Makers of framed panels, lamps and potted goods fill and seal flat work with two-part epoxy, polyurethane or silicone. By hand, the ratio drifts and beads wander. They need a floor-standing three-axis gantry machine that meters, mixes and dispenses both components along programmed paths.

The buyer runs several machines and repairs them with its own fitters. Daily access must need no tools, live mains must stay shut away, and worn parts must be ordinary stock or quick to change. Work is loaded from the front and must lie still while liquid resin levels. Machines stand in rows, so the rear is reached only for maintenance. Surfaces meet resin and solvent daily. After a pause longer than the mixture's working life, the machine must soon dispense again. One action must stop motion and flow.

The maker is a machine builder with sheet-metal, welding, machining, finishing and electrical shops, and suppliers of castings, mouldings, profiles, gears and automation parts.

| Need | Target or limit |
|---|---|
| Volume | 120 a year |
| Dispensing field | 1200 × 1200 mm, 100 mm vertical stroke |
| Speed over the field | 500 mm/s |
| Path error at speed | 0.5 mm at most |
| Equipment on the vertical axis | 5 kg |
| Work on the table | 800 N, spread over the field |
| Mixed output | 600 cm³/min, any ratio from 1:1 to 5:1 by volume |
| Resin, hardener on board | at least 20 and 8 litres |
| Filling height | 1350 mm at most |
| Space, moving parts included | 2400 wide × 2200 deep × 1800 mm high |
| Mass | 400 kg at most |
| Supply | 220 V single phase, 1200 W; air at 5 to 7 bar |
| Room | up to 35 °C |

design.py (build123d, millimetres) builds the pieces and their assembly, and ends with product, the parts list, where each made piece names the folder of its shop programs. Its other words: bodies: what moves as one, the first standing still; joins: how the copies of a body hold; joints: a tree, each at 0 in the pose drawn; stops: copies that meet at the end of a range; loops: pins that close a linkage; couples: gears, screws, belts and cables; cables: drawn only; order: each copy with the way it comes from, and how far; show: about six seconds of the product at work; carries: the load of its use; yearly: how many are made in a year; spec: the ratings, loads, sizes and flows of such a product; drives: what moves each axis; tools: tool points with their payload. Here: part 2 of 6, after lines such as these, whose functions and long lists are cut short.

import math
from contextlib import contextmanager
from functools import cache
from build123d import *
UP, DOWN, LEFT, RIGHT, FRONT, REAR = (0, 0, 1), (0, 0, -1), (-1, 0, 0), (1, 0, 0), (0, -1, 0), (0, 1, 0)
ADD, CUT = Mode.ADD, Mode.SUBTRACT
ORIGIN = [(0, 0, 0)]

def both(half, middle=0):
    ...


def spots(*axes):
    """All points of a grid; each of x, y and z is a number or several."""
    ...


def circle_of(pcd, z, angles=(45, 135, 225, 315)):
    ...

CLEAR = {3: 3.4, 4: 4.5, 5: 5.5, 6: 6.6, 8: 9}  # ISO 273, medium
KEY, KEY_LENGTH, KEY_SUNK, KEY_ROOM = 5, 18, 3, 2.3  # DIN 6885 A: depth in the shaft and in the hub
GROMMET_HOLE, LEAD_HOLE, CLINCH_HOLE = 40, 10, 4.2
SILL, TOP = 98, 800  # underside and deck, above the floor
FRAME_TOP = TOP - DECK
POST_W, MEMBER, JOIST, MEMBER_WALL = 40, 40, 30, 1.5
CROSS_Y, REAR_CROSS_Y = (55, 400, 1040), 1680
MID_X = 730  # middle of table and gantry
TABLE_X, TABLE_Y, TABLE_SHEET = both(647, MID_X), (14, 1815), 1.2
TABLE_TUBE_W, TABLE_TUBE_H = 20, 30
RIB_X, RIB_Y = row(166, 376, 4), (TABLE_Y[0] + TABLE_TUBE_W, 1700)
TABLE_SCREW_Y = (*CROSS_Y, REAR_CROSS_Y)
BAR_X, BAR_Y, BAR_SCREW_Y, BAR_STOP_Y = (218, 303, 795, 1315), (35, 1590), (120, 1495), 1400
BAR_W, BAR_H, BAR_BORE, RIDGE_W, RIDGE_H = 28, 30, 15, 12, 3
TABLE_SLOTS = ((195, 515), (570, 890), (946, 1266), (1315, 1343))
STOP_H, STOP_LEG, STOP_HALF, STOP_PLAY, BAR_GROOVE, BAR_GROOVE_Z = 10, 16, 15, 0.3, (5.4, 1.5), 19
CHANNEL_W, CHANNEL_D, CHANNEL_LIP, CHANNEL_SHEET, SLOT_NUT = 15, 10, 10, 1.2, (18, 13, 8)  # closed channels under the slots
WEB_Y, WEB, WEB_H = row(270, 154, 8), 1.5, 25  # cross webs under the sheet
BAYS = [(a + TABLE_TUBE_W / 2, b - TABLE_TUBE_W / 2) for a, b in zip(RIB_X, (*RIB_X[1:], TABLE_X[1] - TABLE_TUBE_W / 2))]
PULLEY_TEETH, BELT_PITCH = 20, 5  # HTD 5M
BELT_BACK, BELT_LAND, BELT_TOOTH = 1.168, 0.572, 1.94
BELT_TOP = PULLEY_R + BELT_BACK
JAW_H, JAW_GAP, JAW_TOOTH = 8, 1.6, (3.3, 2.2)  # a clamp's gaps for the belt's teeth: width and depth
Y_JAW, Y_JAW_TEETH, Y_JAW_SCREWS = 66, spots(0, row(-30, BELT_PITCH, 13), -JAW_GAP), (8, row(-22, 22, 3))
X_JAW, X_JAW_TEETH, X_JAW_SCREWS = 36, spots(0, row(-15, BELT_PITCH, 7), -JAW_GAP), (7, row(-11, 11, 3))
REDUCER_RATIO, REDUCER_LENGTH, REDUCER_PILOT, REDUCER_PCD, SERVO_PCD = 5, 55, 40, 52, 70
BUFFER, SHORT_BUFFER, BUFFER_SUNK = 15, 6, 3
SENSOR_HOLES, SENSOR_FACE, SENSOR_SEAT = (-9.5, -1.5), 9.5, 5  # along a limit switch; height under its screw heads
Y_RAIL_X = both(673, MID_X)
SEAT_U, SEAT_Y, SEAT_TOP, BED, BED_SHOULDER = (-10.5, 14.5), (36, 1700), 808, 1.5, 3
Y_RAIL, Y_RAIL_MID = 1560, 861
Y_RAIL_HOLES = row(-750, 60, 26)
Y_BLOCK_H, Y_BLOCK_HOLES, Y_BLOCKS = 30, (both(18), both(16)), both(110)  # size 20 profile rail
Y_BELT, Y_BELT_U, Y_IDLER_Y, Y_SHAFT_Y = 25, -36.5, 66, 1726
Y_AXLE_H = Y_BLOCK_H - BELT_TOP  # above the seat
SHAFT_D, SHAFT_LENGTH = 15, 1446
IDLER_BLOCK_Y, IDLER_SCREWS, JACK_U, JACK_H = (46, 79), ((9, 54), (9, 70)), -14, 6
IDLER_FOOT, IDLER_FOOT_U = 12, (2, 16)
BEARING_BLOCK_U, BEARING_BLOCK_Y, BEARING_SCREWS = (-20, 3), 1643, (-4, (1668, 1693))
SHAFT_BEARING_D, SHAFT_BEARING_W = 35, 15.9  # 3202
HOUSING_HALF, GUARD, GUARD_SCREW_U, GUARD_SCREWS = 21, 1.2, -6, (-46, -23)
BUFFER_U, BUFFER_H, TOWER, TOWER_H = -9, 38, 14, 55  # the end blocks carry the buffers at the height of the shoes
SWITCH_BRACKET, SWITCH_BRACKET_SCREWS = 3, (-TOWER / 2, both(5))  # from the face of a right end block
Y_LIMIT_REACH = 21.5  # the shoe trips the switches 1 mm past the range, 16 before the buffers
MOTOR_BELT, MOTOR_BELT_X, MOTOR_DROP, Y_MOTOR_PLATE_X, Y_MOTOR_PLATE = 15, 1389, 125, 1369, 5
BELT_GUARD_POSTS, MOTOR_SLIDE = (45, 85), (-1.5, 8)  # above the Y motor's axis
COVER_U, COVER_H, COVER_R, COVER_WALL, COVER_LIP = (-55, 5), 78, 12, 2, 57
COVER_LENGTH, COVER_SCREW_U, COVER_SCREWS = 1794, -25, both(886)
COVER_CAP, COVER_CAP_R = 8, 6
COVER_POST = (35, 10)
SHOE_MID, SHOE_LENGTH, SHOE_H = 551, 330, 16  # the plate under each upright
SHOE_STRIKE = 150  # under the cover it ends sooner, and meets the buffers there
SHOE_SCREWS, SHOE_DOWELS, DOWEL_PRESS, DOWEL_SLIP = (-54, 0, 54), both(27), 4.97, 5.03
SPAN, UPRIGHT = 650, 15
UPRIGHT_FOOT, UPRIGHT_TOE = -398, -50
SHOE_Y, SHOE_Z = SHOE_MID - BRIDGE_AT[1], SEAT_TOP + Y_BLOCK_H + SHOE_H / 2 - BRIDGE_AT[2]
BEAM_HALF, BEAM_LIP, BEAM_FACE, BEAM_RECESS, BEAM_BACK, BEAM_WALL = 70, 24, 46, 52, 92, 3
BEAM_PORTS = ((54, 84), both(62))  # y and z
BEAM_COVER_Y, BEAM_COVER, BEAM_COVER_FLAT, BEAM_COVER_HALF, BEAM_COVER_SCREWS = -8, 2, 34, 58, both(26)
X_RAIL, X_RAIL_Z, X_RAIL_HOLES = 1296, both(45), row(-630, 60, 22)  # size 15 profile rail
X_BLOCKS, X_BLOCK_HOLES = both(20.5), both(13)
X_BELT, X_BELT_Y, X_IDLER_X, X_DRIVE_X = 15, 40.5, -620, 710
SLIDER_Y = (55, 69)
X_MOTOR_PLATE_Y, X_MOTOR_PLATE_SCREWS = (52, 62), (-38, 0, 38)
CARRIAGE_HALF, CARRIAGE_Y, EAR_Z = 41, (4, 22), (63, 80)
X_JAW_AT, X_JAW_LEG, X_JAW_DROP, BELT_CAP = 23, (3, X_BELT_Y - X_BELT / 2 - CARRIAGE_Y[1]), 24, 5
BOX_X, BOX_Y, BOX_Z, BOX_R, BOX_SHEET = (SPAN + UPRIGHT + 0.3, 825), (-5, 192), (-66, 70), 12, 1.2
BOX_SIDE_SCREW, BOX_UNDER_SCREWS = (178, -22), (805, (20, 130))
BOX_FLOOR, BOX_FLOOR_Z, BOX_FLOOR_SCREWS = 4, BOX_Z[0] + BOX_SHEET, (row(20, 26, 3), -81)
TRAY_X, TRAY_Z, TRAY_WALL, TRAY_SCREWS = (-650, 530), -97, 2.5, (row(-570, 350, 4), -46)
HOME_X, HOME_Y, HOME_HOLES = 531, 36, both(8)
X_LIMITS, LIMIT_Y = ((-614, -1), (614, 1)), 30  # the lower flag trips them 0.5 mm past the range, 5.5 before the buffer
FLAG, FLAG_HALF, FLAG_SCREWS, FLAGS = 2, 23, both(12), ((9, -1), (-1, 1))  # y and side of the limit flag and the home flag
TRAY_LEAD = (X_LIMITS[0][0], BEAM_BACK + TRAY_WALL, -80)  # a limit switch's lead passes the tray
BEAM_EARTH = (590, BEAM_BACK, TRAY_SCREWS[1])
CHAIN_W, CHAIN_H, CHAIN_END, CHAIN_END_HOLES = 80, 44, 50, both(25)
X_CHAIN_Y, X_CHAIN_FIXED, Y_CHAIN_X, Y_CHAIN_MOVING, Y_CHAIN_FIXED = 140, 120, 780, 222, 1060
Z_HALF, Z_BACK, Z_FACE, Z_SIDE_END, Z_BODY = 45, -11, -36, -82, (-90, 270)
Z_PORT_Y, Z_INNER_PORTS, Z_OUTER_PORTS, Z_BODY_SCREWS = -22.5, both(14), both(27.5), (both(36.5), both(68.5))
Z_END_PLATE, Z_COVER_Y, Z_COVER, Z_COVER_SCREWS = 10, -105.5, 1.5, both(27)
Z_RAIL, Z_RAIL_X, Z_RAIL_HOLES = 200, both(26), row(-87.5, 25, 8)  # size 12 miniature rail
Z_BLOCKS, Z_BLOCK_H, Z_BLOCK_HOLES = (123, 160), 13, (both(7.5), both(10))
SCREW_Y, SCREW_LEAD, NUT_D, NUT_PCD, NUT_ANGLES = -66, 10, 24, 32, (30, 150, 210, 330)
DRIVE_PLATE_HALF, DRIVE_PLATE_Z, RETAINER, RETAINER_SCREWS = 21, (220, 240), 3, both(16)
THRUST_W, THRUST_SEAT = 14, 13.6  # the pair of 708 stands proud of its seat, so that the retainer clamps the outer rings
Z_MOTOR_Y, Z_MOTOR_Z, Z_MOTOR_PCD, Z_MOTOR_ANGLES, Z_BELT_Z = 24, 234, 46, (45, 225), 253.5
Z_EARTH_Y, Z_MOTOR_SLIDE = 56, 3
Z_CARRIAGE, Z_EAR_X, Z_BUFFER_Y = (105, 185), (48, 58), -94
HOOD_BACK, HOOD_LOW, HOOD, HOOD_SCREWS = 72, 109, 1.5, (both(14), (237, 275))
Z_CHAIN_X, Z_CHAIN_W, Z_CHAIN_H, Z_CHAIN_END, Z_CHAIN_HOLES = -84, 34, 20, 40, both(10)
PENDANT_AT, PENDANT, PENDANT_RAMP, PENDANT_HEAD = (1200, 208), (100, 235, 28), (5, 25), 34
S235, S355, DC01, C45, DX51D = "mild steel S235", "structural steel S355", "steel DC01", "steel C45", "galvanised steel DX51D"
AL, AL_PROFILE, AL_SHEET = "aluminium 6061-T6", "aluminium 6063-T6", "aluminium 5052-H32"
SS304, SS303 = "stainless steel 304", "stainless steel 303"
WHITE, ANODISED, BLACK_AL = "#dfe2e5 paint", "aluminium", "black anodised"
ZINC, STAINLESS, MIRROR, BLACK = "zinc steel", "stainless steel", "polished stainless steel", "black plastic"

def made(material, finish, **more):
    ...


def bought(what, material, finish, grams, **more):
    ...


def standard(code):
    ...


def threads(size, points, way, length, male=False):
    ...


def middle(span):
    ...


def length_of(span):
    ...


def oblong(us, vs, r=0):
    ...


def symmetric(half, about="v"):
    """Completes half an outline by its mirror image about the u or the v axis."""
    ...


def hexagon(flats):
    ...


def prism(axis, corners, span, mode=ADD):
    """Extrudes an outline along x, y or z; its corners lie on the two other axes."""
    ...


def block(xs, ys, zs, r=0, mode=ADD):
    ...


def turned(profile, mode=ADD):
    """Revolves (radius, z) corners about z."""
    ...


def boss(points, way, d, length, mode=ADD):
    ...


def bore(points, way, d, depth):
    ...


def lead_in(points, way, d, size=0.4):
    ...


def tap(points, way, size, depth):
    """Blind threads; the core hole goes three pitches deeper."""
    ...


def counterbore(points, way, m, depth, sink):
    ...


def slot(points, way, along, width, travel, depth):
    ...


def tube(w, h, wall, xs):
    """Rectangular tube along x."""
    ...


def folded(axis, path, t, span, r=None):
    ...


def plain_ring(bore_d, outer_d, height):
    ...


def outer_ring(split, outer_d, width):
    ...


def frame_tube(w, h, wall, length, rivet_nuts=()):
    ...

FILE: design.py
# ================================================================ table
@made(SS304, MIRROR)
def make_table_top():
    with BuildPart() as sheet:
        block(TABLE_X, TABLE_Y, (0, TABLE_SHEET), 2)
        bore(spots(RIB_X, TABLE_SCREW_Y, 0), UP, 7.5, TABLE_SHEET)
        for xs in TABLE_SLOTS:
            slot(spots(middle(xs), BAR_SCREW_Y, 0), UP, RIGHT, 6.4, length_of(xs) + 12, TABLE_SHEET)
            for y in BAR_SCREW_Y:  # the slot nuts go in here
                block(both(SLOT_NUT[0] / 2 + 1, xs[1]), both(SLOT_NUT[1] / 2 + 0.5, y), (0, TABLE_SHEET), 1, CUT)
    return sheet.part


@made(SS304, MIRROR)
def make_table_end_tube():
    return frame_tube(TABLE_TUBE_W, TABLE_TUBE_H, TABLE_SHEET, length_of(TABLE_X) - 2 * TABLE_SHEET)


@made(SS304, MIRROR)
def make_table_tube_cap():
    with BuildPart() as cap:
        prism("x", oblong(both(TABLE_TUBE_W / 2), both(TABLE_TUBE_H / 2), 2 * TABLE_SHEET), (0, TABLE_SHEET))
    return cap.part


@made(SS304, MIRROR)
def make_table_side_tube():
    return frame_tube(TABLE_TUBE_W, TABLE_TUBE_H, TABLE_SHEET, length_of(RIB_Y))


@made(SS304, STAINLESS)
def make_table_rib():
    with BuildPart() as rib:
        tube(TABLE_TUBE_W, TABLE_TUBE_H, TABLE_SHEET, RIB_Y)
        bore(spots(TABLE_SCREW_Y, 0, TABLE_TUBE_H / 2), DOWN, 10.1, TABLE_TUBE_H)
    return rib.part


@bought("spacer sleeve 10 x 7.4 x 30, stainless", SS304, STAINLESS, 8)
def make_table_sleeve():  # takes a table screw's load through the rib
    return plain_ring(7.4, 10, TABLE_TUBE_H)


@made(SS304, STAINLESS)
def make_table_web():  # carries the sheet and the fixture bars between two ribs
    with BuildPart() as web:
        block((0, length_of(BAYS[0])), both(WEB / 2), (-WEB_H, 0))
    return web.part


def slot_channel(bay):
    """Backs a slot's edges, keeps its nuts from turning or falling, and catches what drips through it."""
    with BuildPart() as channel:
        folded("x", symmetric([(CHANNEL_W / 2 + CHANNEL_LIP, 0), (CHANNEL_W / 2, 0), (CHANNEL_W / 2, -CHANNEL_D)]), CHANNEL_SHEET, (0, length_of(bay)))
    return channel.part


@made(SS304, STAINLESS)
def make_slot_channel():
    return slot_channel(BAYS[0])


@made(SS304, STAINLESS)
def make_short_slot_channel():
    return slot_channel(BAYS[-1])


@bought("slot nut M5 with a 6 mm tongue", "steel", ZINC, 13, threads=threads(5, [(0, 0, 1)], DOWN, SLOT_NUT[2] + 1))
def make_slot_nut():  # lets a fixture bar be set from above
    length, w, h = SLOT_NUT
    with BuildPart() as nut:
        block(both(length / 2), both(w / 2), (-h, 0), 1)
        block(both(length / 2), both(3), (0, 1), 2.9)
        bore([(0, 0, 1)], DOWN, 5, h + 1)
    return nut.part


@made(AL_PROFILE, ANODISED)
def make_fixture_bar():
    w, shoulder = BAR_W / 2, BAR_H - RIDGE_H
    with BuildPart() as bar:
        prism("y", symmetric([(w, 0, 1), (w, shoulder - 4, 1), (w - 4, shoulder, 1), (RIDGE_W / 2, shoulder), (RIDGE_W / 2, BAR_H, 0.5)]), BAR_Y)
        bore([(0, BAR_Y[0], 13)], REAR, BAR_BORE, length_of(BAR_Y))
        bore(spots(0, BAR_SCREW_Y, BAR_H), DOWN, CLEAR[5], BAR_H)
        for s in (-1, 1):  # the stop's screw runs in one of these
            block((s * (w - BAR_GROOVE[1]), s * w), BAR_Y, both(BAR_GROOVE[0] / 2, BAR_GROOVE_Z), mode=CUT)
    return bar.part


@made(AL, ANODISED)
def make_bar_stop():  # a saddle that slides along its bar and is clamped from the side
    with BuildPart() as stop:
        block(both(22), both(STOP_HALF), (-STOP_LEG, STOP_H), 2)
        block((-BAR_W / 2, BAR_W / 2 + STOP_PLAY), both(STOP_HALF), (-STOP_LEG, 0), mode=CUT)
        bore([(0, 0, BAR_GROOVE_Z - BAR_H)], RIGHT, 5, 22)
    return stop.part


PENDANT_UNIT = "teach pendant with display and keypad, 5 V"


@bought(PENDANT_UNIT, "ABS", "#a9aeb3 plastic", 420)
def make_pendant():
    w, d, h = PENDANT
    with BuildPart() as case:
        block(both(w / 2), both(d / 2), (0, PENDANT_HEAD), 6)
        prism("x", [(-d, h), (PENDANT_RAMP[0], h, 20), (PENDANT_RAMP[1], PENDANT_HEAD), (-d, PENDANT_HEAD)], both(w), CUT)
        block(both(w), both(d), both(0.4, h / 2), mode=CUT)  # seam between the shells
        block(both(w / 2 - 0.6), both(d / 2 - 0.6), both(0.4, h / 2), 5.4)
        block(both(w / 2 - 8), (10 - d / 2, 0), (h - 1, h), 3, CUT)
        block(both(w / 2 - 10), (PENDANT_RAMP[1] + 8, d / 2 - 10), (PENDANT_HEAD - 1, PENDANT_HEAD), 3, CUT)  # display
        block(both(17, 20), (-d / 2 - 36, -d / 2), (8, 24), 4)  # D-sub plug and its thumb screws
        boss(spots(both(12.5, 20), -d / 2 - 36, 16), FRONT, 6, 8)
    return case.part


@bought(PENDANT_UNIT, "PC", "#8fa3ad plastic", 30)
def make_pendant_keypad():
    w, d, h = PENDANT
    with BuildPart() as keypad:
        block(both(w / 2 - 8), (10 - d / 2, 0), (h - 1, h), 3)
        with Locations((0, 5 - d / 4, h)), GridLocations(16, 15, 5, 7):
            Box(12, 11, 1.2)
    return keypad.part


# ================================================================ guides, belts, motors and reducers
def rail_section(w, h, waist, play=0):
    w, waist = w / 2 + play, waist / 2 + play
    return symmetric([(w, 0), (w, 0.45 * h + play), (waist, 0.58 * h + play), (waist, 0.68 * h - play), (w, 0.8 * h - play), (w, h + play)])


def profile_rail(section, length, holes, hole, head, sink):
    h = section[1]
    with BuildPart() as rail:
        prism("x", rail_section(*section), both(length / 2))
        bore(spots(holes, 0, h), DOWN, hole, h)
        bore(spots(holes, 0, h), DOWN, head, sink)
    return rail.part


def rail_block(section, w, steel, length, zs, holes, m, deep):
    with BuildPart() as runner:
        block(both(steel / 2), both(w / 2), zs)
        block(both(length / 2), both(w / 2 - 0.6), (zs[0], zs[1] - 1))  # end caps with wipers
        prism("x", rail_section(*section, 0.03), both(length / 2), CUT)
        bore(holes, DOWN, m, deep)
    return runner.part


RAIL_20, RAIL_15, RAIL_12 = (20, 17.5, 14.6), (15, 12.5, 11), (12, 8, 10)
Y_GUIDE, X_GUIDE = "profile rail 20 with two blocks, 1560 long, 17.8 kN", "profile rail 15 with two short blocks, 1296 long, 5.4 kN"
Z_GUIDE = "miniature profile rail MGN12 with two blocks, 200 long, 2.8 kN"
Y_BLOCK_TAPS, X_BLOCK_TAPS = spots(*Y_BLOCK_HOLES, Y_BLOCK_H), spots(0, X_BLOCK_HOLES, BEAM_FACE - CARRIAGE_Y[1])
Z_BLOCK_TAPS = spots(*Z_BLOCK_HOLES, Z_BLOCK_H)


@bought(Y_GUIDE, "bearing steel", "ground steel", 3450)
def make_y_rail():
    return profile_rail(RAIL_20, Y_RAIL, Y_RAIL_HOLES, 6, 9.5, 8.5)


@bought(Y_GUIDE, "bearing steel", "ground steel", 300, threads=threads(5, Y_BLOCK_TAPS, DOWN, 6))
def make_y_block():
    return rail_block(RAIL_20, 44, 50.5, 77.5, (4.6, Y_BLOCK_H), Y_BLOCK_TAPS, 5, 6)


@bought(X_GUIDE, "bearing steel", "ground steel", 1610)
def make_x_rail():
    return profile_rail(RAIL_15, X_RAIL, X_RAIL_HOLES, 4.5, 7.5, 5.3)


@bought(X_GUIDE, "bearing steel", "ground steel", 90, threads=threads(4, X_BLOCK_TAPS, DOWN, 6))
def make_x_block():
    return rail_block(RAIL_15, 34, 23, 40, (4.5, BEAM_FACE - CARRIAGE_Y[1]), X_BLOCK_TAPS, 4, 6)


@bought(Z_GUIDE, "bearing steel", "ground steel", 130)
def make_z_rail():
    return profile_rail(RAIL_12, Z_RAIL, Z_RAIL_HOLES, 3.5, 6, 4.5)


@bought(Z_GUIDE, "bearing steel", "ground steel", 34, threads=threads(3, Z_BLOCK_TAPS, DOWN, 3.5))
def make_z_block():
    return rail_block(RAIL_12, 27, 21.7, 34.7, (3, Z_BLOCK_H), Z_BLOCK_TAPS, 3, 3.5)


def toothed_wheel(belt_w, teeth=PULLEY_TEETH, pitch=BELT_PITCH, flanges=(-1, 1)):
    """An HTD wheel, about the middle of its belt."""
    k, half = pitch / BELT_PITCH, belt_w / 2 + 0.5
    r = teeth * pitch / math.tau - k * BELT_LAND
    with BuildSketch() as section:
        Circle(r)
        with PolarLocations(r, teeth):
            SlotOverall(4.4 * k, 3.25 * k, mode=CUT)
    extrude(section.sketch, amount=half, both=True)
    for s in flanges:
        boss([(0, 0, s * half)], (0, 0, s), round(2 * r + 5), 1.5)


def pulley(belt_w, shaft, hub=0, m=4, keyed=True, **toothing):
    with BuildPart() as wheel:
        toothed_wheel(belt_w, **toothing)
        if hub:
            boss(ORIGIN, UP, 21.6, hub)
        bore([(0, 0, -30)], UP, shaft, 60)
        if keyed:
            block((-shaft / 2 - KEY_ROOM, 0), both(KEY / 2), both(30), mode=CUT)
        bore(ORIGIN, RIGHT, m, 20)  # set screw
    return wheel.part


@bought("parallel key DIN6885 A 5 x 5 x 18, steel C45", C45, "steel", 3.3)
def make_shaft_key():
    with BuildPart() as key:
        with BuildSketch():
            SlotOverall(KEY_LENGTH, KEY)
        extrude(amount=KEY)
    return key.part


def idler_core_profile(belt_w, play=0):
    start = 4 - belt_w / 2  # the axle screw's head lies inside the wheel
    end = belt_w / 2 + 4
    return [(3.05, start), (6 + play, start), (6 + play, start + 2 - play), (9.5 + play, start + 2 - play),
            (9.5 + play, end - 4 + play), (6 + play, end - 4 + play), (6 + play, end - 1.5), (9.5, end - 1.5), (9.5, end), (3.05, end)]


def idler_wheel(belt_w):
    with BuildPart() as wheel:
        toothed_wheel(belt_w)
        bore([(0, 0, -30)], UP, 14, 60)
        turned(idler_core_profile(belt_w, 0.03), CUT)
    return wheel.part


def idler_core(belt_w):
    with BuildPart() as core:
        turned(idler_core_profile(belt_w))
    return core.part


def belt(centres, width, teeth=PULLEY_TEETH, pitch=BELT_PITCH):
    """A toothed belt round two equal wheels at x = 0 and x = centres."""
    k, wrap = pitch / BELT_PITCH, teeth * pitch / 2
    r = wrap / math.pi

    def point(s, h):
        lap, s = divmod(s % (2 * (centres + wrap)), centres + wrap)
        angle = max(s - centres, 0) / r
        x, y = min(s, centres) + (r + h) * math.sin(angle), (r + h) * math.cos(angle)
        return (centres - x, -y) if lap else (x, y)

    land, tip = 0.03 - BELT_LAND, -BELT_LAND - BELT_TOOTH
    tooth = ((-1.5, land), (-0.8, tip), (0.8, tip), (1.5, land))
    inner = [point(n * pitch + k * u, k * h) for n in range(2 * centres // pitch + teeth) for u, h in tooth]
    with BuildPart() as loop:
        with BuildSketch(mode=Mode.PRIVATE) as back, Locations((centres / 2, 0)):
            SlotCenterToCenter(centres, 2 * (r + k * BELT_BACK))
        extrude(Face(back.face().outer_wire(), [Wire.make_polygon(inner)]).moved(Pos(0, 0, -width / 2)), amount=width, dir=UP)
    return loop.part


@bought("timing pulley HTD 5M, 20 teeth, 25 wide, bore 15 with 5 mm keyway", "aluminium", ANODISED, 45, threads=threads(4, [(7.5, 0, 0)], RIGHT, 6))
def make_y_pulley():
    return pulley(Y_BELT, SHAFT_D, hub=BEARING_BLOCK_U[0] - Y_BELT_U)


@bought("timing pulley HTD 5M, 20 teeth, 15 wide, bore 15 with 5 mm keyway", "aluminium", ANODISED, 28, threads=threads(4, [(7.5, 0, 0)], RIGHT, 6))
def make_shaft_pulley():
    return pulley(MOTOR_BELT, SHAFT_D)


@bought("timing pulley HTD 5M, 20 teeth, 15 wide, bore 14 with 5 mm keyway", "aluminium", ANODISED, 29, threads=threads(4, [(7, 0, 0)], RIGHT, 6.5))
def make_drive_pulley():
    return pulley(MOTOR_BELT, 14)


@bought("timing pulley HTD 3M, 24 teeth, 9 wide, bore 6", "aluminium", ANODISED, 13, threads=threads(3, [(3, 0, 0)], RIGHT, 7))
def make_screw_pulley():
    return pulley(9, 6, m=3, keyed=False, teeth=24, pitch=3)


@bought("timing pulley HTD 3M, 24 teeth, 9 wide, bore 8, without flanges", "aluminium", ANODISED, 12, threads=threads(3, [(4, 0, 0)], RIGHT, 6))
def make_z_motor_pulley():
    return pulley(9, 8, m=3, keyed=False, teeth=24, pitch=3, flanges=())


Y_IDLER, X_IDLER = (f"toothed idler HTD 5M, 20 teeth, {w} wide, on two ball bearings, bore 6, with spacer" for w in (Y_BELT, X_BELT))


@bought(Y_IDLER, "aluminium", ANODISED, 38)
def make_y_idler():
    return idler_wheel(Y_BELT)


@bought(Y_IDLER, "bearing steel", "steel", 28)
def make_y_idler_bearing():
    return idler_core(Y_BELT)


@bought(X_IDLER, "aluminium", ANODISED, 26)
def make_x_idler():
    return idler_wheel(X_BELT)


@bought(X_IDLER, "bearing steel", "steel", 18)
def make_x_idler_bearing():
    return idler_core(X_BELT)


@bought("open-ended timing belt HTD 5M, 25 wide, 3420 long, steel cords", "TPU", "black rubber", 400, flexible=True)
def make_y_belt():  # its ends meet in the clamp, six teeth each; drawn closed
    return belt(Y_SHAFT_Y - Y_IDLER_Y, Y_BELT)


@bought("timing belt HTD 5M, 15 wide, 350 long, steel cords", "TPU", "black rubber", 25, flexible=True)
def make_y_motor_belt():
    return belt(MOTOR_DROP, MOTOR_BELT)


@bought("timing belt HTD 5M, 15 wide, 2760 long, steel cords", "TPU", "black rubber", 195, flexible=True)
def make_x_belt():
    return belt(X_DRIVE_X - X_IDLER_X, X_BELT)


@bought("timing belt HTD 3M, 9 wide, 252 long", "rubber CR", "black rubber", 6, flexible=True)
def make_z_belt():
    return belt(Z_MOTOR_Y - SCREW_Y, 9, teeth=24, pitch=3)


def octagon(side):
    a, b = side / 2, 0.18 * side
    return symmetric([(b, -a), (a, -b), (a, b), (b, a)])


def rotor_profile(shaft, tip, drum, stack, gap=0):
    """A motor's shaft and magnet drum below its flange; with a gap, the room for them."""
    r, play = shaft / 2 + gap / 10, gap / 6
    return [(0, tip), (r, tip), (r, play - 12), (drum / 2 + gap, play - 12), (drum / 2 + gap, -12 - stack - play),
            (r, -12 - stack - play), (r, -22 - stack - gap), (0, -22 - stack - gap)]


def rotor(shaft, tip, drum, stack):
    with BuildPart() as part:
        turned(rotor_profile(shaft, tip, drum, stack))
        chamfer(part.edges().sort_by(Axis.Z)[-1], 0.4)
        block((shaft / 2 - 0.5, shaft), both(shaft), (5, tip), mode=CUT)  # flat
    return part.part


def servo_stator(side, length, pilot, pcd, m, inside):
    with BuildPart() as case:
        block(both(side / 2), both(side / 2), (-6, 0), 3)
        prism("z", octagon(side), (-length, -6))
        boss(ORIGIN, UP, pilot - 0.04, 2.5)
        block(both(8), (side / 2, side / 2 + 10), (2 - length, 20 - length), 2)  # power plug
        bore(circle_of(pcd, 0), DOWN, CLEAR[m], 6)
        turned(rotor_profile(*inside, gap=0.3), CUT)
    return case.part


def servo_section(side, zs):
    with BuildPart() as cap:
        prism("z", octagon(side), zs)
        block(both(7), (side / 2, side / 2 + 8), both(7, middle(zs)), 2)  # plug
    return cap.part


Y_SERVO = "AC servo motor 60 mm, 220 V 400 W, 1.27 N m, 3000 rpm, with 17-bit encoder"
X_SERVO = "AC servo motor 60 mm, 220 V 200 W, 0.64 N m, 3000 rpm, with 17-bit encoder"
Z_SERVO = "AC servo motor 40 mm, 220 V 100 W, 0.32 N m, 3000 rpm, with 17-bit encoder and 24 V brake 0.35 N m"
Y_ROTOR, X_ROTOR, Z_ROTOR, MIXER_ROTOR = (14, 30, 32, 38), (14, 30, 32, 22), (8, 25, 20, 32), (8, 21, 28, 50)


@bought(Y_SERVO, "aluminium", "black paint", 850)
def make_y_motor():
    return servo_stator(60, 72, 50, SERVO_PCD, 5, Y_ROTOR)


@bought(Y_SERVO, "steel", "steel", 300)
def make_y_motor_rotor():
    return rotor(*Y_ROTOR)


@bought(Y_SERVO, "PBT", BLACK, 90)
def make_y_encoder():
    return servo_section(60, (-92, -72))


@bought(X_SERVO, "aluminium", "black paint", 600)
def make_x_motor():
    return servo_stator(60, 52, 50, SERVO_PCD, 5, X_ROTOR)


@bought(X_SERVO, "steel", "steel", 200)
def make_x_motor_rotor():
    return rotor(*X_ROTOR)


@bought(X_SERVO, "PBT", BLACK, 90)
def make_x_encoder():
    return servo_section(60, (-70, -52))


@bought(Z_SERVO, "aluminium", "black paint", 340)
def make_z_motor():
    return servo_stator(40, 70, 30, Z_MOTOR_PCD, 4, Z_ROTOR)


@bought(Z_SERVO, "steel", "steel", 95)
def make_z_motor_rotor():
    return rotor(*Z_ROTOR)


@bought(Z_SERVO, "steel", "black paint", 220)
def make_z_brake():
    return servo_section(40, (-110, -70))


@bought(Z_SERVO, "PBT", BLACK, 60)
def make_z_encoder():
    return servo_section(40, (-140, -110))


REDUCER = "planetary reducer 60 mm, 5:1, 25 N m, shaft 14 with 5 mm key"
REDUCER_TAPS, REDUCER_MOTOR_TAPS = circle_of(REDUCER_PCD, 0), circle_of(SERVO_PCD, -REDUCER_LENGTH)


@bought(REDUCER, "steel", "black paint", 650, threads=threads(5, REDUCER_TAPS, DOWN, 10) + threads(5, REDUCER_MOTOR_TAPS, UP, 12))
def make_reducer():
    back = -REDUCER_LENGTH
    with BuildPart() as case:
        boss(ORIGIN, DOWN, 60, REDUCER_LENGTH)
        block(both(30), both(30), (back, back + 15), 3)
        boss(ORIGIN, UP, REDUCER_PILOT - 0.04, 3)
        turned([(0, 3), (7.03, 3), (7.03, -7.95), (18.3, -7.95), (18.3, -18.05), (5.3, -18.05), (5.3, -21.95), (12.03, -21.95),
                (12.03, -49.05), (9, -49.05), (9, back + 3), (25, back + 3), (25, back), (0, back)], CUT)
        bore(REDUCER_TAPS, DOWN, 5, 10)
        bore(REDUCER_MOTOR_TAPS, UP, 5, 12)
    return case.part


@bought(REDUCER, "steel", "steel", 170)
def make_reducer_output():  # planet carrier and shaft
    with BuildPart() as carrier:
        turned([(0, 35), (6.5, 35), (7, 34.5), (7, -8), (18, -8), (18, -18), (5.3, -18), (5.3, -11.7), (0, -11.7)])
        prism("x", oblong(both(KEY / 2), both(KEY_LENGTH / 2, 21), 2.4), (KEY_SUNK - 7, KEY_SUNK - 7 - KEY))  # its key
    return carrier.part


@bought(REDUCER, "steel", "steel", 70)
def make_reducer_input():  # clamp hub and sun
    with BuildPart() as hub:
        turned([(0, -12), (5, -12), (5, -22), (12, -22), (12, -49), (7, -49), (7, -24), (0, -24)])
        block((6.5, 8), both(3), (-49, -24))  # drives on the motor's flat
    return hub.part


def jaw(belt_w, length, heel, teeth):
    """Toothed belt clamp; y runs along the belt, whose edge is at x = 0 and whose back is at z = 0."""
    block((-belt_w - 0.5, heel), both(length / 2), (-JAW_H, 0))
    block((-belt_w - 0.5, 2), both(length / 2), (-JAW_GAP, 0), mode=CUT)
    slot([(x - belt_w, y, z) for x, y, z in teeth], DOWN, RIGHT, JAW_TOOTH[0], 2 * belt_w, JAW_TOOTH[1])


# ================================================================ Y axis
SEAT_H = SEAT_TOP - FRAME_TOP
SEAT_TAPS = {5: [(0, Y_RAIL_MID + y) for y in Y_RAIL_HOLES] + [*IDLER_SCREWS], 6: [p[:2] for p in spots(*BEARING_SCREWS, 0)]}


def rail_seat(side):
    with BuildPart() as seat:
        block([side * u for u in SEAT_U], SEAT_Y, (-SEAT_H, -BED))
        for m, taps in SEAT_TAPS.items():
            bore([(side * u, y, 0) for u, y in taps], DOWN, m, SEAT_H)
    return seat.part


@made(S235, "steel")
def make_left_seat():
    return rail_seat(1)


@made(S235, "steel")
def make_right_seat():
    return rail_seat(-1)


def rail_bed(side):
    """Cast between a welded seat and a ground jig that spans both sides, so that the two beds lie in one plane."""
    block([side * u for u in SEAT_U], SEAT_Y, (-BED, 0))
    for m, taps in SEAT_TAPS.items():
        bore([(side * u, y, 0) for u, y in taps], DOWN, m + 1, BED)


@bought("filled epoxy casting resin for levelling, 80 cm3", "resin", "dark grey plastic", 130)
def make_left_rail_bed():  # its shoulder is the datum of the Y axis
    with BuildPart() as bed:
        rail_bed(1)
        block((RAIL_20[0] / 2, SEAT_U[1]), both(Y_RAIL / 2, Y_RAIL_MID), (0, BED_SHOULDER))
    return bed.part


@bought("filled epoxy casting resin for levelling, 60 cm3", "resin", "dark grey plastic", 100)
def make_right_rail_bed():  # its rail is clocked from the left one
    with BuildPart() as bed:
        rail_bed(-1)
    return bed.part


@made(S235, ZINC)
def make_switch_bracket():  # hangs a Y limit switch over the shoe's path, clear of the rail
    with BuildPart() as bracket:
        block((-TOWER - 1, Y_LIMIT_REACH + 14), both(10), (0, SWITCH_BRACKET), 2)
        slot(spots(*SWITCH_BRACKET_SCREWS, 0), UP, RIGHT, CLEAR[3], 5, SWITCH_BRACKET)
        bore([(Y_LIMIT_REACH + x, 0, 0) for x in SENSOR_HOLES], UP, 3, SWITCH_BRACKET)
    return bracket.part


@made(S235, WHITE)
def make_cover_post():
    w, d = COVER_POST
    with BuildPart() as post:
        block(both(w / 2), both(d / 2), (0, COVER_H - COVER_WALL))
        tap([(0, 0, COVER_H - COVER_WALL)], DOWN, 4, 10)
        bore([(JACK_U - COVER_SCREW_U, -d / 2, SEAT_TOP + JACK_H - TOP)], REAR, 6, d)
    return post.part


@made(S235, WHITE)
def make_y_motor_plate():  # the motor rises in the slots to take its belt, and sinks to tension it
    edge, mid, travel = REAR_CROSS_Y + MEMBER / 2 - Y_SHAFT_Y, middle(MOTOR_SLIDE), length_of(MOTOR_SLIDE)
    with BuildPart() as plate:
        prism("x", [(-38, -40, 6), (38, -40, 6), (38, 50, 6), (24, 99, 6), (edge, 99), (edge, 40, 3), (-38, 40, 6)], (0, Y_MOTOR_PLATE))
        slot([(0, 0, mid)], RIGHT, UP, REDUCER_PILOT + 0.4, travel, Y_MOTOR_PLATE)
        slot([(0, 0, mid)], RIGHT, UP, CLEAR[5], REDUCER_PCD + travel, Y_MOTOR_PLATE)
        slot(spots(0, both(REDUCER_PCD / 2), mid), RIGHT, UP, CLEAR[5], travel, Y_MOTOR_PLATE)
        bore(spots(0, 0, BELT_GUARD_POSTS), RIGHT, 4, Y_MOTOR_PLATE)
    return plate.part


@made(DX51D, ZINC)
def make_belt_guard():  # over the Y motor's belt; its inner face is x = 0
    half, low, high, deep, bend = 24.5, -30, 101, -28, 2 * GUARD
    with BuildPart() as guard:
        block((0, GUARD), both(half - bend), (low + bend, high))
        folded("z", [(deep, -half), (GUARD, -half), (GUARD, half), (deep, half)], GUARD, (low + bend + 0.5, high))
        folded("y", [(deep, low), (GUARD, low), (GUARD, 0)], GUARD, both(half - bend - 0.5))
        bore(spots(0, 0, BELT_GUARD_POSTS), RIGHT, 5, GUARD)
    return guard.part


def tower_taps(face, inward, foot=0):
    """Threads for a buffer in an end block's face, and for a switch bracket on its top."""
    tap([(BUFFER_U, face, foot + BUFFER_H)], (0, inward, 0), 4, 8)
    tap([(BUFFER_U + u, face + inward * TOWER / 2, foot + TOWER_H) for u in SWITCH_BRACKET_SCREWS[1]], DOWN, 3, 7)


@made(AL, ANODISED)
def make_left_idler_block():
    face = Y_BELT_U + Y_BELT / 2 + 4
    with BuildPart() as holder:
        block((face, IDLER_FOOT_U[1]), IDLER_BLOCK_Y, (0, TOWER_H), 1)
        slot([(u, y, 0) for u, y in IDLER_SCREWS], UP, REAR, CLEAR[5], 5, TOWER_H)
        block(IDLER_FOOT_U, IDLER_BLOCK_Y, (IDLER_FOOT, TOWER_H), mode=CUT)
        tap([(face, Y_IDLER_Y, Y_AXLE_H)], RIGHT, 6, 12)
        tap([(JACK_U, IDLER_BLOCK_Y[0], JACK_H)], REAR, 5, 12)
        tower_taps(IDLER_BLOCK_Y[1], -1)
    return holder.part


def mirrored(part):
    with BuildPart() as twin:
        add(mirror(part, Plane.YZ, mode=Mode.PRIVATE))
    return twin.part


@made(AL, ANODISED)
def make_right_idler_block():
    return mirrored(make_left_idler_block())


@made(AL, ANODISED)
def make_left_bearing_block():  # about the shaft
    nose, top, crest, outer = BEARING_BLOCK_Y - Y_SHAFT_Y, HOUSING_HALF, TOWER_H - Y_AXLE_H, BEARING_BLOCK_U[0]
    with BuildPart() as housing:
        prism("x", [(nose, -Y_AXLE_H), (-top, -Y_AXLE_H, 4.5), (-top, 0.5 - top, 3), (top, 0.5 - top, 10), (top, top, 10),
                    (nose + TOWER, top, 4.5), (nose + TOWER, crest, 1), (nose, crest, 1)], BEARING_BLOCK_U)
        bore([(outer, 0, 0)], RIGHT, SHAFT_BEARING_D - 5, length_of(BEARING_BLOCK_U))
        bore([(outer, 0, 0)], RIGHT, SHAFT_BEARING_D, SHAFT_BEARING_W)
        lead_in([(outer, 0, 0)], RIGHT, SHAFT_BEARING_D)
        counterbore([(u, y - Y_SHAFT_Y, z) for u, y, z in spots(*BEARING_SCREWS, top)], DOWN, 6, top + Y_AXLE_H, top + Y_AXLE_H - 22)
        tower_taps(nose, 1, -Y_AXLE_H)
        tap(spots(GUARD_SCREW_U, GUARD_SCREWS, top), DOWN, 3, 7)
    return housing.part


@made(AL, ANODISED)
def make_right_bearing_block():
    return mirrored(make_left_bearing_block())


@made(DC01, WHITE)
def make_pulley_guard():  # on the right bearing block
    edge, top = TABLE_X[1] + 0.6 - Y_RAIL_X[1], HOUSING_HALF + GUARD
    with BuildPart() as guard:
        folded("x", [(24, -19), (24, top), (-24, top), (-24, -19)], GUARD, (edge, -BEARING_BLOCK_U[1] - 1.5))
        block((-10, 4), both(20), (HOUSING_HALF, top))
        block((-2, 14), (GUARD_SCREWS[0] - 6, 20), (HOUSING_HALF, top), 2)
        bore(spots(-GUARD_SCREW_U, GUARD_SCREWS, top), DOWN, CLEAR[3], GUARD)
    return guard.part


SHAFT_BEARING = "double-row angular contact ball bearing 3202-2RS, 15 x 35 x 15.9, 7.7 kN"


@bought(SHAFT_BEARING, "bearing steel", "steel", 22)
def make_shaft_bearing_inner():  # the two rows take the overhung belt's moment, so that it does not bow the shaft
    return plain_ring(SHAFT_D, 22, SHAFT_BEARING_W)


@bought(SHAFT_BEARING, "bearing steel", "steel", 44)
def make_shaft_bearing_outer():
    return outer_ring(22, SHAFT_BEARING_D, SHAFT_BEARING_W)

SHAFT_KEYS = (Y_RAIL_X[0] + Y_BELT_U - MID_X, MOTOR_BELT_X - MID_X, Y_RAIL_X[1] - Y_BELT_U - MID_X)


@made(C45, "ground steel")
def make_cross_shaft():
    with BuildPart() as shaft:
        boss([(-SHAFT_LENGTH / 2, 0, 0)], RIGHT, SHAFT_D, SHAFT_LENGTH)
        slot(spots(SHAFT_KEYS, 0, -SHAFT_D / 2), UP, RIGHT, KEY, KEY_LENGTH - KEY, KEY_SUNK)
    return shaft.part


@made(AL_PROFILE, WHITE)
def make_y_cover():  # extruded, as it is longer than the brake
    with BuildPart() as cover:
        folded("y", [(COVER_U[1], COVER_LIP), (COVER_U[1], COVER_H), (COVER_U[0], COVER_H), (COVER_U[0], 0.5)],
               COVER_WALL, both(COVER_LENGTH / 2), COVER_R - COVER_WALL)
        bore(spots(COVER_SCREW_U, COVER_SCREWS, COVER_H), DOWN, 5.5, COVER_WALL)
    return cover.part


@made(AL_SHEET, WHITE)
def make_y_cover_cap():
    with BuildPart() as cap:
        prism("y", [(COVER_U[0], 0.5), (COVER_U[1], 0.5), (COVER_U[1], COVER_H, COVER_R), (COVER_U[0], COVER_H, COVER_R)], (0, COVER_CAP))
        prism("x", [(0, 0), (COVER_CAP, 0), (COVER_CAP, COVER_H, COVER_CAP_R), (0, COVER_H)], COVER_U, Mode.INTERSECT)
    return cap.part


SHOE_NOTCH_U = MID_X - SPAN - UPRIGHT - Y_RAIL_X[0]
SHOE_BLOCK_SCREWS = [(u, at + y, SHOE_H) for at in Y_BLOCKS for y, u, _ in Y_BLOCK_TAPS]
SHOE_JAW_SCREWS = spots(Y_BELT_U + Y_BELT / 2 + Y_JAW_SCREWS[0], Y_JAW_SCREWS[1], SHOE_H)


@made(AL, ANODISED)
def make_shoe():
    inner, end = SHOE_NOTCH_U + UPRIGHT, SHOE_LENGTH / 2
    with BuildPart() as shoe:
        prism("z", symmetric([(SHOE_NOTCH_U, 78, 6.5), (inner, 78, 1), (inner, end, 3), (SHOE_NOTCH_U + 2, end, 3),
                              (SHOE_NOTCH_U + 2, SHOE_STRIKE, 6.5), (-50, SHOE_STRIKE, 3)], "u"), (0, SHOE_H))
        counterbore(SHOE_BLOCK_SCREWS, DOWN, 5, SHOE_H, 5)
        slot(SHOE_JAW_SCREWS, DOWN, REAR, CLEAR[5], BELT_PITCH, SHOE_H)  # the belt clamp shifts in these to square the bridge
        tap(spots(SHOE_NOTCH_U, SHOE_SCREWS, SHOE_H / 2), LEFT, 6, 14)
        bore(spots(SHOE_NOTCH_U, SHOE_DOWELS, SHOE_H / 2), LEFT, DOWEL_PRESS, 14)
    return shoe.part


@made(AL, ANODISED)
def make_y_belt_clamp():
    with BuildPart() as clamp:
        jaw(Y_BELT, Y_JAW, 14, Y_JAW_TEETH)
        bore(spots(*Y_JAW_SCREWS, 0), DOWN, 5, JAW_H)
    return clamp.part


# ================================================================ bridge and X axis
def upright(side):
    """The inner face is x = 0; side is -1 on the left."""
    outer, outward, inward = side * UPRIGHT, (side, 0, 0), (-side, 0, 0)
    nose = BEAM_COVER_Y + BEAM_COVER
    prism("x", [(UPRIGHT_TOE, UPRIGHT_FOOT), (BEAM_BACK, UPRIGHT_FOOT), (BEAM_BACK, 75), (18, 75), (0.5, BEAM_COVER_HALF),
                (nose, BEAM_COVER_FLAT - 1), (nose, 1 - BEAM_COVER_FLAT), (0.5, -BEAM_COVER_HALF, 20), (0.5, -178, 20),
                (UPRIGHT_TOE, -335)], (0, outer))
    with Locations((0, SHOE_Y, SHOE_Z)):
        counterbore(spots(0, SHOE_SCREWS, 0), outward, 6, UPRIGHT, 6.5)
        bore(spots(0, SHOE_DOWELS, 0), outward, DOWEL_SLIP, UPRIGHT)
    counterbore(spots(outer, *BEAM_PORTS), inward, 6, UPRIGHT, 6.5)
    tap(spots(outer / 2, nose, BEAM_COVER_SCREWS), REAR, 4, 8)
    bore([(0, middle(CARRIAGE_Y), 0)], outward, 14, BUFFER_SUNK)  # the sunk buffer leaves the carriage room to brake
    tap([(side * BUFFER_SUNK, middle(CARRIAGE_Y), 0)], outward, 4, 7)


@made(AL, WHITE)
def make_left_upright():
    with BuildPart() as plate:
        upright(-1)
        counterbore([(-UPRIGHT, middle(SLIDER_Y), 0)], RIGHT, 5, UPRIGHT, 6)  # belt tensioner
    return plate.part


@made(AL, WHITE)
def make_right_upright():
    with BuildPart() as plate:
        upright(1)
        prism("x", oblong(both(9.5, X_BELT_Y), both(23), 4.5), (0, UPRIGHT), CUT)  # belt window
        counterbore(spots(0, middle(X_MOTOR_PLATE_Y), X_MOTOR_PLATE_SCREWS), RIGHT, 5, UPRIGHT, 6)
        tap(spots(UPRIGHT, *BOX_FLOOR_SCREWS), LEFT, 4, 10)
    return plate.part


@made(AL_PROFILE, ANODISED)
def make_beam():  # chambers and screw ports
    h, wall, span = BEAM_HALF, BEAM_WALL, both(SPAN)
    chamber = [(55, 27, 2), (55, 57, 2), (59, 57, 1), (59, h - wall, 2), (79, h - wall, 2), (79, 57, 1), (85, 57, 2), (85, 38, 1),
               (BEAM_BACK - wall, 38, 1), (BEAM_BACK - wall, 27, 2)]
    with BuildPart() as beam:
        prism("x", symmetric([(BEAM_RECESS, 31, 1), (BEAM_FACE, 35, 1), (BEAM_FACE, h - wall, 1), (BEAM_LIP, h - wall, 1),
                              (BEAM_LIP, h, 1), (BEAM_BACK, h, 2)], "u"), span)
        prism("x", oblong((BEAM_RECESS + wall, BEAM_BACK - wall), both(24), 2), span, CUT)
        for s in (-1, 1):
            prism("x", [(y, s * z, r) for y, z, r in chamber], span, CUT)
            bore(spots(s * SPAN, *BEAM_PORTS), (-s, 0, 0), 6, 19)
        bore(spots(-SPAN, *BEAM_PORTS), RIGHT, 5, 2 * SPAN)
        bore(spots(X_RAIL_HOLES, BEAM_FACE, X_RAIL_Z), REAR, 4, 9)
        bore(spots(TRAY_SCREWS[0], BEAM_BACK, TRAY_SCREWS[1]) + [BEAM_EARTH], FRONT, 4, 7)
        slot([(X_IDLER_X + 2.5, BEAM_RECESS, 0)], REAR, RIGHT, 7, 15, wall)  # 10 mm to fit the belt, 5 to tension it
        bore([(HOME_X + x, HOME_Y, h) for x in HOME_HOLES], DOWN, 3, wall)
        bore([(at + s * x, LIMIT_Y, -h) for at, s in X_LIMITS for x in SENSOR_HOLES], UP, 3, wall)
    return beam.part


@made(AL_PROFILE, ANODISED)
def make_beam_cover():
    with BuildPart() as cover:
        folded("x", symmetric([(-2, BEAM_COVER_HALF), (BEAM_COVER_Y, BEAM_COVER_FLAT)], "u"), BEAM_COVER, both(SPAN + UPRIGHT))
        bore(spots(both(SPAN + UPRIGHT / 2), BEAM_COVER_Y, BEAM_COVER_SCREWS), REAR, 5, BEAM_COVER)
    return cover.part


@made(AL_PROFILE, ANODISED)
def make_chain_tray():
    lip = X_CHAIN_Y + CHAIN_W / 2 + 6
    with BuildPart() as tray:
        folded("x", [(BEAM_BACK, -38), (BEAM_BACK, TRAY_Z), (lip, TRAY_Z), (lip, TRAY_Z + 24)], TRAY_WALL, TRAY_X, 0.5)
        bore(spots(TRAY_SCREWS[0], BEAM_BACK, TRAY_SCREWS[1]), REAR, 5, TRAY_WALL)
        bore([TRAY_LEAD], FRONT, LEAD_HOLE, TRAY_WALL)
        bore([(X_CHAIN_FIXED, X_CHAIN_Y + y, TRAY_Z) for y in CHAIN_END_HOLES], UP, CLEAR[5], TRAY_WALL)
    return tray.part


@made(S235, ZINC)
def make_tension_slider():
    thick = length_of(SLIDER_Y)
    with BuildPart() as slider:
        block((-24, 12), (0, thick), both(10))
        bore(ORIGIN, REAR, 6, thick)
        tap([(-24, thick / 2, 0)], RIGHT, 5, 15)
    return slider.part


@made(AL, ANODISED)
def make_x_motor_plate():  # about the reducer's face; it also walls the pulley off from the hose opening
    edge, thick = SPAN + UPRIGHT - X_DRIVE_X, length_of(X_MOTOR_PLATE_Y)
    with BuildPart() as plate:
        prism("z", symmetric([(BOX_X[1] - 8 - X_DRIVE_X, 56.5, 4), (edge, 56.5)], "u"), (0, thick))
        bore(ORIGIN, UP, REDUCER_PILOT, thick)
        lead_in(ORIGIN, UP, REDUCER_PILOT)
        bore(circle_of(REDUCER_PCD, thick), DOWN, CLEAR[5], thick)
        bore(circle_of(REDUCER_PCD, thick), DOWN, 9.5, 5)
        tap(spots(edge, X_MOTOR_PLATE_SCREWS, thick / 2), RIGHT, 5, 13)
    return plate.part


CARRIAGE_BLOCK_SCREWS = [(x, CARRIAGE_Y[0], at + z) for x in X_BLOCKS for at in X_RAIL_Z for z in X_BLOCK_HOLES]
CARRIAGE_JAW_SCREWS = [(X_JAW_AT + x, CARRIAGE_Y[0], 0) for x in X_JAW_SCREWS[1]]


@made(AL, ANODISED)
def make_x_carriage():
    with BuildPart() as carriage:
        block(both(CARRIAGE_HALF), (Z_BACK, CARRIAGE_Y[1]), both(EAR_Z[1]))
        block(both(CARRIAGE_HALF), (Z_BACK, CARRIAGE_Y[0]), both(EAR_Z[0]), mode=CUT)  # the beam cover passes here
        counterbore(CARRIAGE_BLOCK_SCREWS, REAR, 4, length_of(CARRIAGE_Y), 7)
        bore(CARRIAGE_JAW_SCREWS, REAR, CLEAR[5], length_of(CARRIAGE_Y))
        bore(CARRIAGE_JAW_SCREWS, REAR, 9.5, 6)
        tap(spots(Z_BODY_SCREWS[0], Z_BACK, Z_BODY_SCREWS[1]), REAR, 5, 14)
        for y, s in FLAGS:
            tap(spots(FLAG_SCREWS, y, s * EAR_Z[1]), (0, 0, -s), 3, 7)
    return carriage.part


@made(DX51D, ZINC)
def make_switch_flag():
    with BuildPart() as flag:
        block(both(FLAG_HALF), (-6, 26), both(FLAG / 2), 2)
        slot(spots(FLAG_SCREWS, 0, -FLAG / 2), UP, RIGHT, CLEAR[3], 3, FLAG)
    return flag.part


@made(AL, ANODISED)
def make_belt_cap():  # presses the belt into the clamp's teeth, and carries none of its pull
    with BuildPart() as cap:
        block((-X_BELT - 0.5, X_JAW_LEG[1] - 0.3), both(X_JAW / 2), (0, BELT_CAP), 1)
        bore(spots(*X_JAW_SCREWS, 0), UP, CLEAR[4], BELT_CAP)
    return cap.part


@made(AL, ANODISED)
def make_x_belt_clamp():  # its leg is screwed straight to the carriage
    with BuildPart() as clamp:
        jaw(X_BELT, X_JAW, X_JAW_LEG[1], X_JAW_TEETH)
        block(X_JAW_LEG, both(X_JAW / 2), (-X_JAW_DROP, -JAW_H))
        tap(spots(*X_JAW_SCREWS, 0), DOWN, 4, 8)
        bore(spots(X_JAW_LEG[1], X_JAW_SCREWS[1], -BELT_TOP), LEFT, 5, length_of(X_JAW_LEG))
    return clamp.part


@made(S355, WHITE)
def make_box_floor():  # also carries the Y chain
    left, right, top = SPAN + UPRIGHT + BOX_FLOOR, BOX_X[1] - BOX_SHEET, BOX_FLOOR_Z + BOX_FLOOR
    edge, tail = right - 2 * BOX_FLOOR, Y_CHAIN_MOVING + CHAIN_END / 2
    with BuildPart() as floor:
        prism("z", [(left + BOX_FLOOR, 0), (edge, 0), (edge, tail, 4), (Y_CHAIN_X - CHAIN_W / 2, tail, 4),
                    (Y_CHAIN_X - CHAIN_W / 2, 192, 4), (Y_CHAIN_X + 5, 192, 12), (Y_CHAIN_X + 5, BEAM_BACK + 4, 12),
                    (left + BOX_FLOOR, BEAM_BACK + 4, 4)], (BOX_FLOOR_Z, top))  # hoses and cables hang through the notch
        folded("y", [(left, -90), (left, BOX_FLOOR_Z), (left + 20, BOX_FLOOR_Z)], BOX_FLOOR, (4, BEAM_BACK - 4))
        folded("y", [(right - 20, BOX_FLOOR_Z), (right, BOX_FLOOR_Z), (right, BOX_SIDE_SCREW[1] + 10)], BOX_FLOOR, both(10, BOX_SIDE_SCREW[0]))
        bore(spots(left, *BOX_FLOOR_SCREWS), LEFT, CLEAR[4], BOX_FLOOR)
        bore([(right, *BOX_SIDE_SCREW)], LEFT, 4, BOX_FLOOR)
        bore(spots(*BOX_UNDER_SCREWS, top), DOWN, 4, BOX_FLOOR)
        bore([(Y_CHAIN_X + x, Y_CHAIN_MOVING, top) for x in CHAIN_END_HOLES], DOWN, CLEAR[5], BOX_FLOOR)
    return floor.part


@made(DC01, WHITE)
def make_box_shell():
    (left, right), (low, high) = BOX_X, BOX_Z
    with BuildPart() as shell:
        folded("y", [(right - 35, low), (right, low, 2), (right, high, BOX_R - BOX_SHEET), (left, high)], BOX_SHEET,
               (BOX_Y[0] + BOX_SHEET, BOX_Y[1] - BOX_SHEET))
        bore([(right, *BOX_SIDE_SCREW)], LEFT, 5, BOX_SHEET)
        bore(spots(*BOX_UNDER_SCREWS, low), UP, 5, BOX_SHEET)
    return shell.part


@made(DC01, WHITE)
def make_box_front():
    w, (low, high) = length_of(BOX_X), BOX_Z
    with BuildPart() as plate:
        prism("y", [(0, low), (w, low, 2 + BOX_SHEET), (w, high, BOX_R), (0, high)], (0, BOX_SHEET))
    return plate.part


@made(DC01, WHITE)
def make_box_back():  # open below for the chain
    w, high = length_of(BOX_X), BOX_Z[1]
    with BuildPart() as plate:
        prism("y", [(0, -18), (w, -18), (w, high, BOX_R), (0, high)], (-BOX_SHEET, 0))
    return plate.part


@bought("inductive home switch, block 30 x 18 x 20, front sensing, range 5 mm, 24 V NPN", "PBT", BLACK, 25)
def make_home_switch():
    with BuildPart() as switch:
        block(both(15), both(9), (0, 6), 2)
        block(both(4.5), both(9), (6, 20), 2)
        bore(spots(HOME_HOLES, 0, 0), UP, CLEAR[3], 6)
    return switch.part


CHAIN_END_TAPS, Z_CHAIN_TAPS = spots(0, CHAIN_END_HOLES, 0), spots(Z_CHAIN_HOLES, 0, 0)


@bought("end link of a closed energy chain 44 x 80, radius 75, with M5 inserts", "PA6-GF30", BLACK, 70, threads=threads(5, CHAIN_END_TAPS, UP, 7))
def make_chain_end():
    with BuildPart() as link:
        prism("x", oblong(both(CHAIN_W / 2), (0, CHAIN_H), 3), both(CHAIN_END / 2))
        prism("x", oblong(both(CHAIN_W / 2 - 5), (7, CHAIN_H - 3), 2), both(CHAIN_END / 2), CUT)
        bore(CHAIN_END_TAPS, UP, 5, 7)
    return link.part


@bought("end link of an energy chain 20 x 34, radius 75, with M4 inserts", "PA6-GF30", BLACK, 25, threads=threads(4, Z_CHAIN_TAPS, UP, 6))
def make_z_chain_end():
    with BuildPart() as link:
        prism("x", oblong(both(Z_CHAIN_W / 2), (0, Z_CHAIN_H), 3), both(Z_CHAIN_END / 2))
        prism("x", oblong(both(Z_CHAIN_W / 2 - 4), (6, Z_CHAIN_H - 2), 2), both(Z_CHAIN_END / 2), CUT)
        bore(Z_CHAIN_TAPS, UP, 4, 6)
    return link.part


# ================================================================ Z axis
Z_BACK_WALL = 4
Z_RIB = Z_FACE - 4  # brings the limit switches within 1 mm of the carriage
Z_LEAD_GROOVE, Z_LEAD_LIP = (5, 7.8), 9.5  # beside the rib; it grips the lower switch's lead, clear of the blocks
Z_LIMITS = ((-1.5, 1), (192.5, 1))  # 2 mm past the range the carriage trips the lower one, the ball nut's flange the upper one


@made(AL_PROFILE, ANODISED)
def make_z_body():  # chambers and screw ports
    inner, chamber_y = Z_HALF - 3, (Z_FACE + 6, Z_BACK - Z_BACK_WALL)
    groove = [(Z_HALF, -47), (Z_HALF - 1, -48), (Z_HALF - 1, -54), (Z_HALF, -55)]
    rib, lip = Z_LEAD_GROOVE
    with BuildPart() as body:
        prism("z", symmetric([(Z_HALF, Z_BACK, 1), *groove, (Z_HALF, Z_SIDE_END, 1), (inner, Z_SIDE_END, 1), (inner, Z_FACE, 0.5),
                              (Z_LEAD_LIP, Z_FACE, 0.5), (Z_LEAD_LIP, Z_RIB, 0.5), (lip, Z_RIB, 0.5), (lip, Z_FACE, 0.5),
                              (rib, Z_FACE, 0.5), (rib, Z_RIB, 0.5)]), Z_BODY)
        for xs in (both(10), (18, 23.5), (-23.5, -18), (31.5, inner), (-inner, -31.5)):
            block(xs, chamber_y, Z_BODY, 0.5, CUT)
        bore(spots(Z_INNER_PORTS + Z_OUTER_PORTS, Z_PORT_Y, Z_BODY[0]), UP, 4.2, length_of(Z_BODY))
        prism("y", oblong(both(DRIVE_PLATE_HALF + 0.5), (DRIVE_PLATE_Z[0], Z_BODY[1])), (Z_RIB, Z_BACK), CUT)  # the belt passes here
        bore(spots(Z_INNER_PORTS, Z_PORT_Y, DRIVE_PLATE_Z[0]), DOWN, 5, 14)
        bore(spots(Z_OUTER_PORTS, Z_PORT_Y, Z_BODY[1]), DOWN, 5, 14)
        bore(spots(Z_OUTER_PORTS, Z_PORT_Y, Z_BODY[0]), UP, 5, 14)
        fixing = spots(Z_BODY_SCREWS[0], Z_FACE, Z_BODY_SCREWS[1])
        bore(fixing, REAR, CLEAR[5], Z_BACK - Z_FACE)
        bore(fixing, REAR, 9, 8)
        bore([(x, Z_FACE, Z_RAIL / 2 + z) for x in Z_RAIL_X for z in Z_RAIL_HOLES], REAR, 3, 6.5)
        bore([(0, Z_RIB, at + s * z) for at, s in Z_LIMITS for z in SENSOR_HOLES], REAR, 3, 10)
    return body.part


@made(AL, ANODISED)
def make_z_top_plate():
    with BuildPart() as plate:
        block(both(Z_HALF), (Z_COVER_Y, HOOD_BACK - HOOD), (0, Z_END_PLATE), 2)
        counterbore(spots(Z_OUTER_PORTS, Z_PORT_Y, Z_END_PLATE), DOWN, 5, Z_END_PLATE, 5)
        tap(spots(Z_COVER_SCREWS, Z_COVER_Y, Z_END_PLATE / 2), REAR, 3, 8)
        tap(spots(HOOD_SCREWS[0], HOOD_BACK - HOOD, Z_END_PLATE / 2), FRONT, 3, 8)
    return plate.part


@made(AL, ANODISED)
def make_z_bottom_plate():
    with BuildPart() as plate:
        block(both(Z_HALF), (Z_COVER_Y, Z_BACK), (-Z_END_PLATE, 0), 2)
        counterbore(spots(Z_OUTER_PORTS, Z_PORT_Y, -Z_END_PLATE), UP, 5, Z_END_PLATE, 5)
        bore([(0, SCREW_Y, 0)], DOWN, 22, 7)  # 608
        lead_in([(0, SCREW_Y, 0)], DOWN, 22)
        bore([(0, SCREW_Y, 0)], DOWN, 18, Z_END_PLATE)
        bore([(0, Z_BUFFER_Y, 0)], DOWN, 4, Z_END_PLATE)
        tap(spots(Z_COVER_SCREWS, Z_COVER_Y, -Z_END_PLATE / 2), REAR, 3, 8)
    return plate.part


@made(AL, ANODISED)
def make_z_drive_plate():  # about its top face
    thick, web = length_of(DRIVE_PLATE_Z), DRIVE_PLATE_Z[1] - Z_MOTOR_Z
    with BuildPart() as plate:
        block(both(DRIVE_PLATE_HALF), (Z_BUFFER_Y - 7, HOOD_BACK - HOOD), (-thick, 0), 2)
        block(both(DRIVE_PLATE_HALF), (0, HOOD_BACK), (-thick, -web), mode=CUT)
        with Locations((0, SCREW_Y)):
            bore(ORIGIN, DOWN, 18, thick)
            bore(ORIGIN, DOWN, 22, THRUST_SEAT)  # pair of 708
            lead_in(ORIGIN, DOWN, 22)
            tap(spots(RETAINER_SCREWS, 0, 0), DOWN, 3, 8)
        bore([(0, Z_MOTOR_Y, 0)], DOWN, 30 + Z_MOTOR_SLIDE, web)  # the motor slides to tension the belt
        slot([(x, Z_MOTOR_Y + y, z) for x, y, z in circle_of(Z_MOTOR_PCD, 0, Z_MOTOR_ANGLES)], DOWN, REAR, CLEAR[4], Z_MOTOR_SLIDE, web)
        bore([(0, Z_EARTH_Y, 0)], DOWN, 4, web)
        counterbore(spots(Z_INNER_PORTS, Z_PORT_Y, 0), DOWN, 5, thick, 6)
        tap([(0, Z_BUFFER_Y, -thick)], UP, 4, 8)
        tap(spots(HOOD_SCREWS[0], HOOD_BACK - HOOD, -web / 2), FRONT, 3, 8)
    return plate.part


@made(SS304, STAINLESS)
def make_bearing_retainer():
    with BuildPart() as plate:
        block(both(20.5), both(14), (0, RETAINER), 6)
        bore(ORIGIN, UP, 18.5, RETAINER)
        bore(spots(RETAINER_SCREWS, 0, 0), UP, CLEAR[3], RETAINER)
    return plate.part


THRUST_PAIR = "matched pair of angular contact ball bearings 708, 8 x 22 x 14"


@bought(THRUST_PAIR, "bearing steel", "steel", 8)
def make_thrust_bearing_inner():
    return plain_ring(8, 12.5, THRUST_W)


@bought(THRUST_PAIR, "bearing steel", "steel", 16)
def make_thrust_bearing_outer():
    return outer_ring(12.5, 22, THRUST_W)


@standard("BEARING 608")
def make_tail_bearing_inner():
    return plain_ring(8, 12.5, 7)


@standard("BEARING 608")
def make_tail_bearing_outer():
    return outer_ring(12.5, 22, 7)


@bought("self-locking bearing nut M8 x 1", "steel", "blackened steel", 5, threads=threads((8, 1), ORIGIN, UP, 6))
def make_lock_nut():
    with BuildPart() as nut:
        boss(ORIGIN, UP, 12, 2.5)
        prism("z", hexagon(13), (2.5, 6))
        bore(ORIGIN, UP, 8, 6)
    return nut.part


BALL_SCREW = "ball screw and nut 12 x 10, thread 315 long, 3.9 kN"


@bought(BALL_SCREW, "bearing steel", "ground steel", 280, threads=threads((8, 1), [(0, 0, DRIVE_PLATE_Z[1] - 1)], UP, 8, male=True))
def make_ball_screw():
    low, top = Z_BODY[0], DRIVE_PLATE_Z[1]
    with BuildPart() as screw:
        turned([(0, low - 8), (3.5, low - 8), (4, low - 7.5), (4, low + 0.5), (6, low + 0.5), (6, top - THRUST_SEAT), (4, top - THRUST_SEAT),
                (4, top + 7), (3, top + 7), (3, top + 20.5), (2.5, top + 21), (0, top + 21)])
        block((2.5, 4), both(3), (top + 8, top + 21), mode=CUT)
    return screw.part
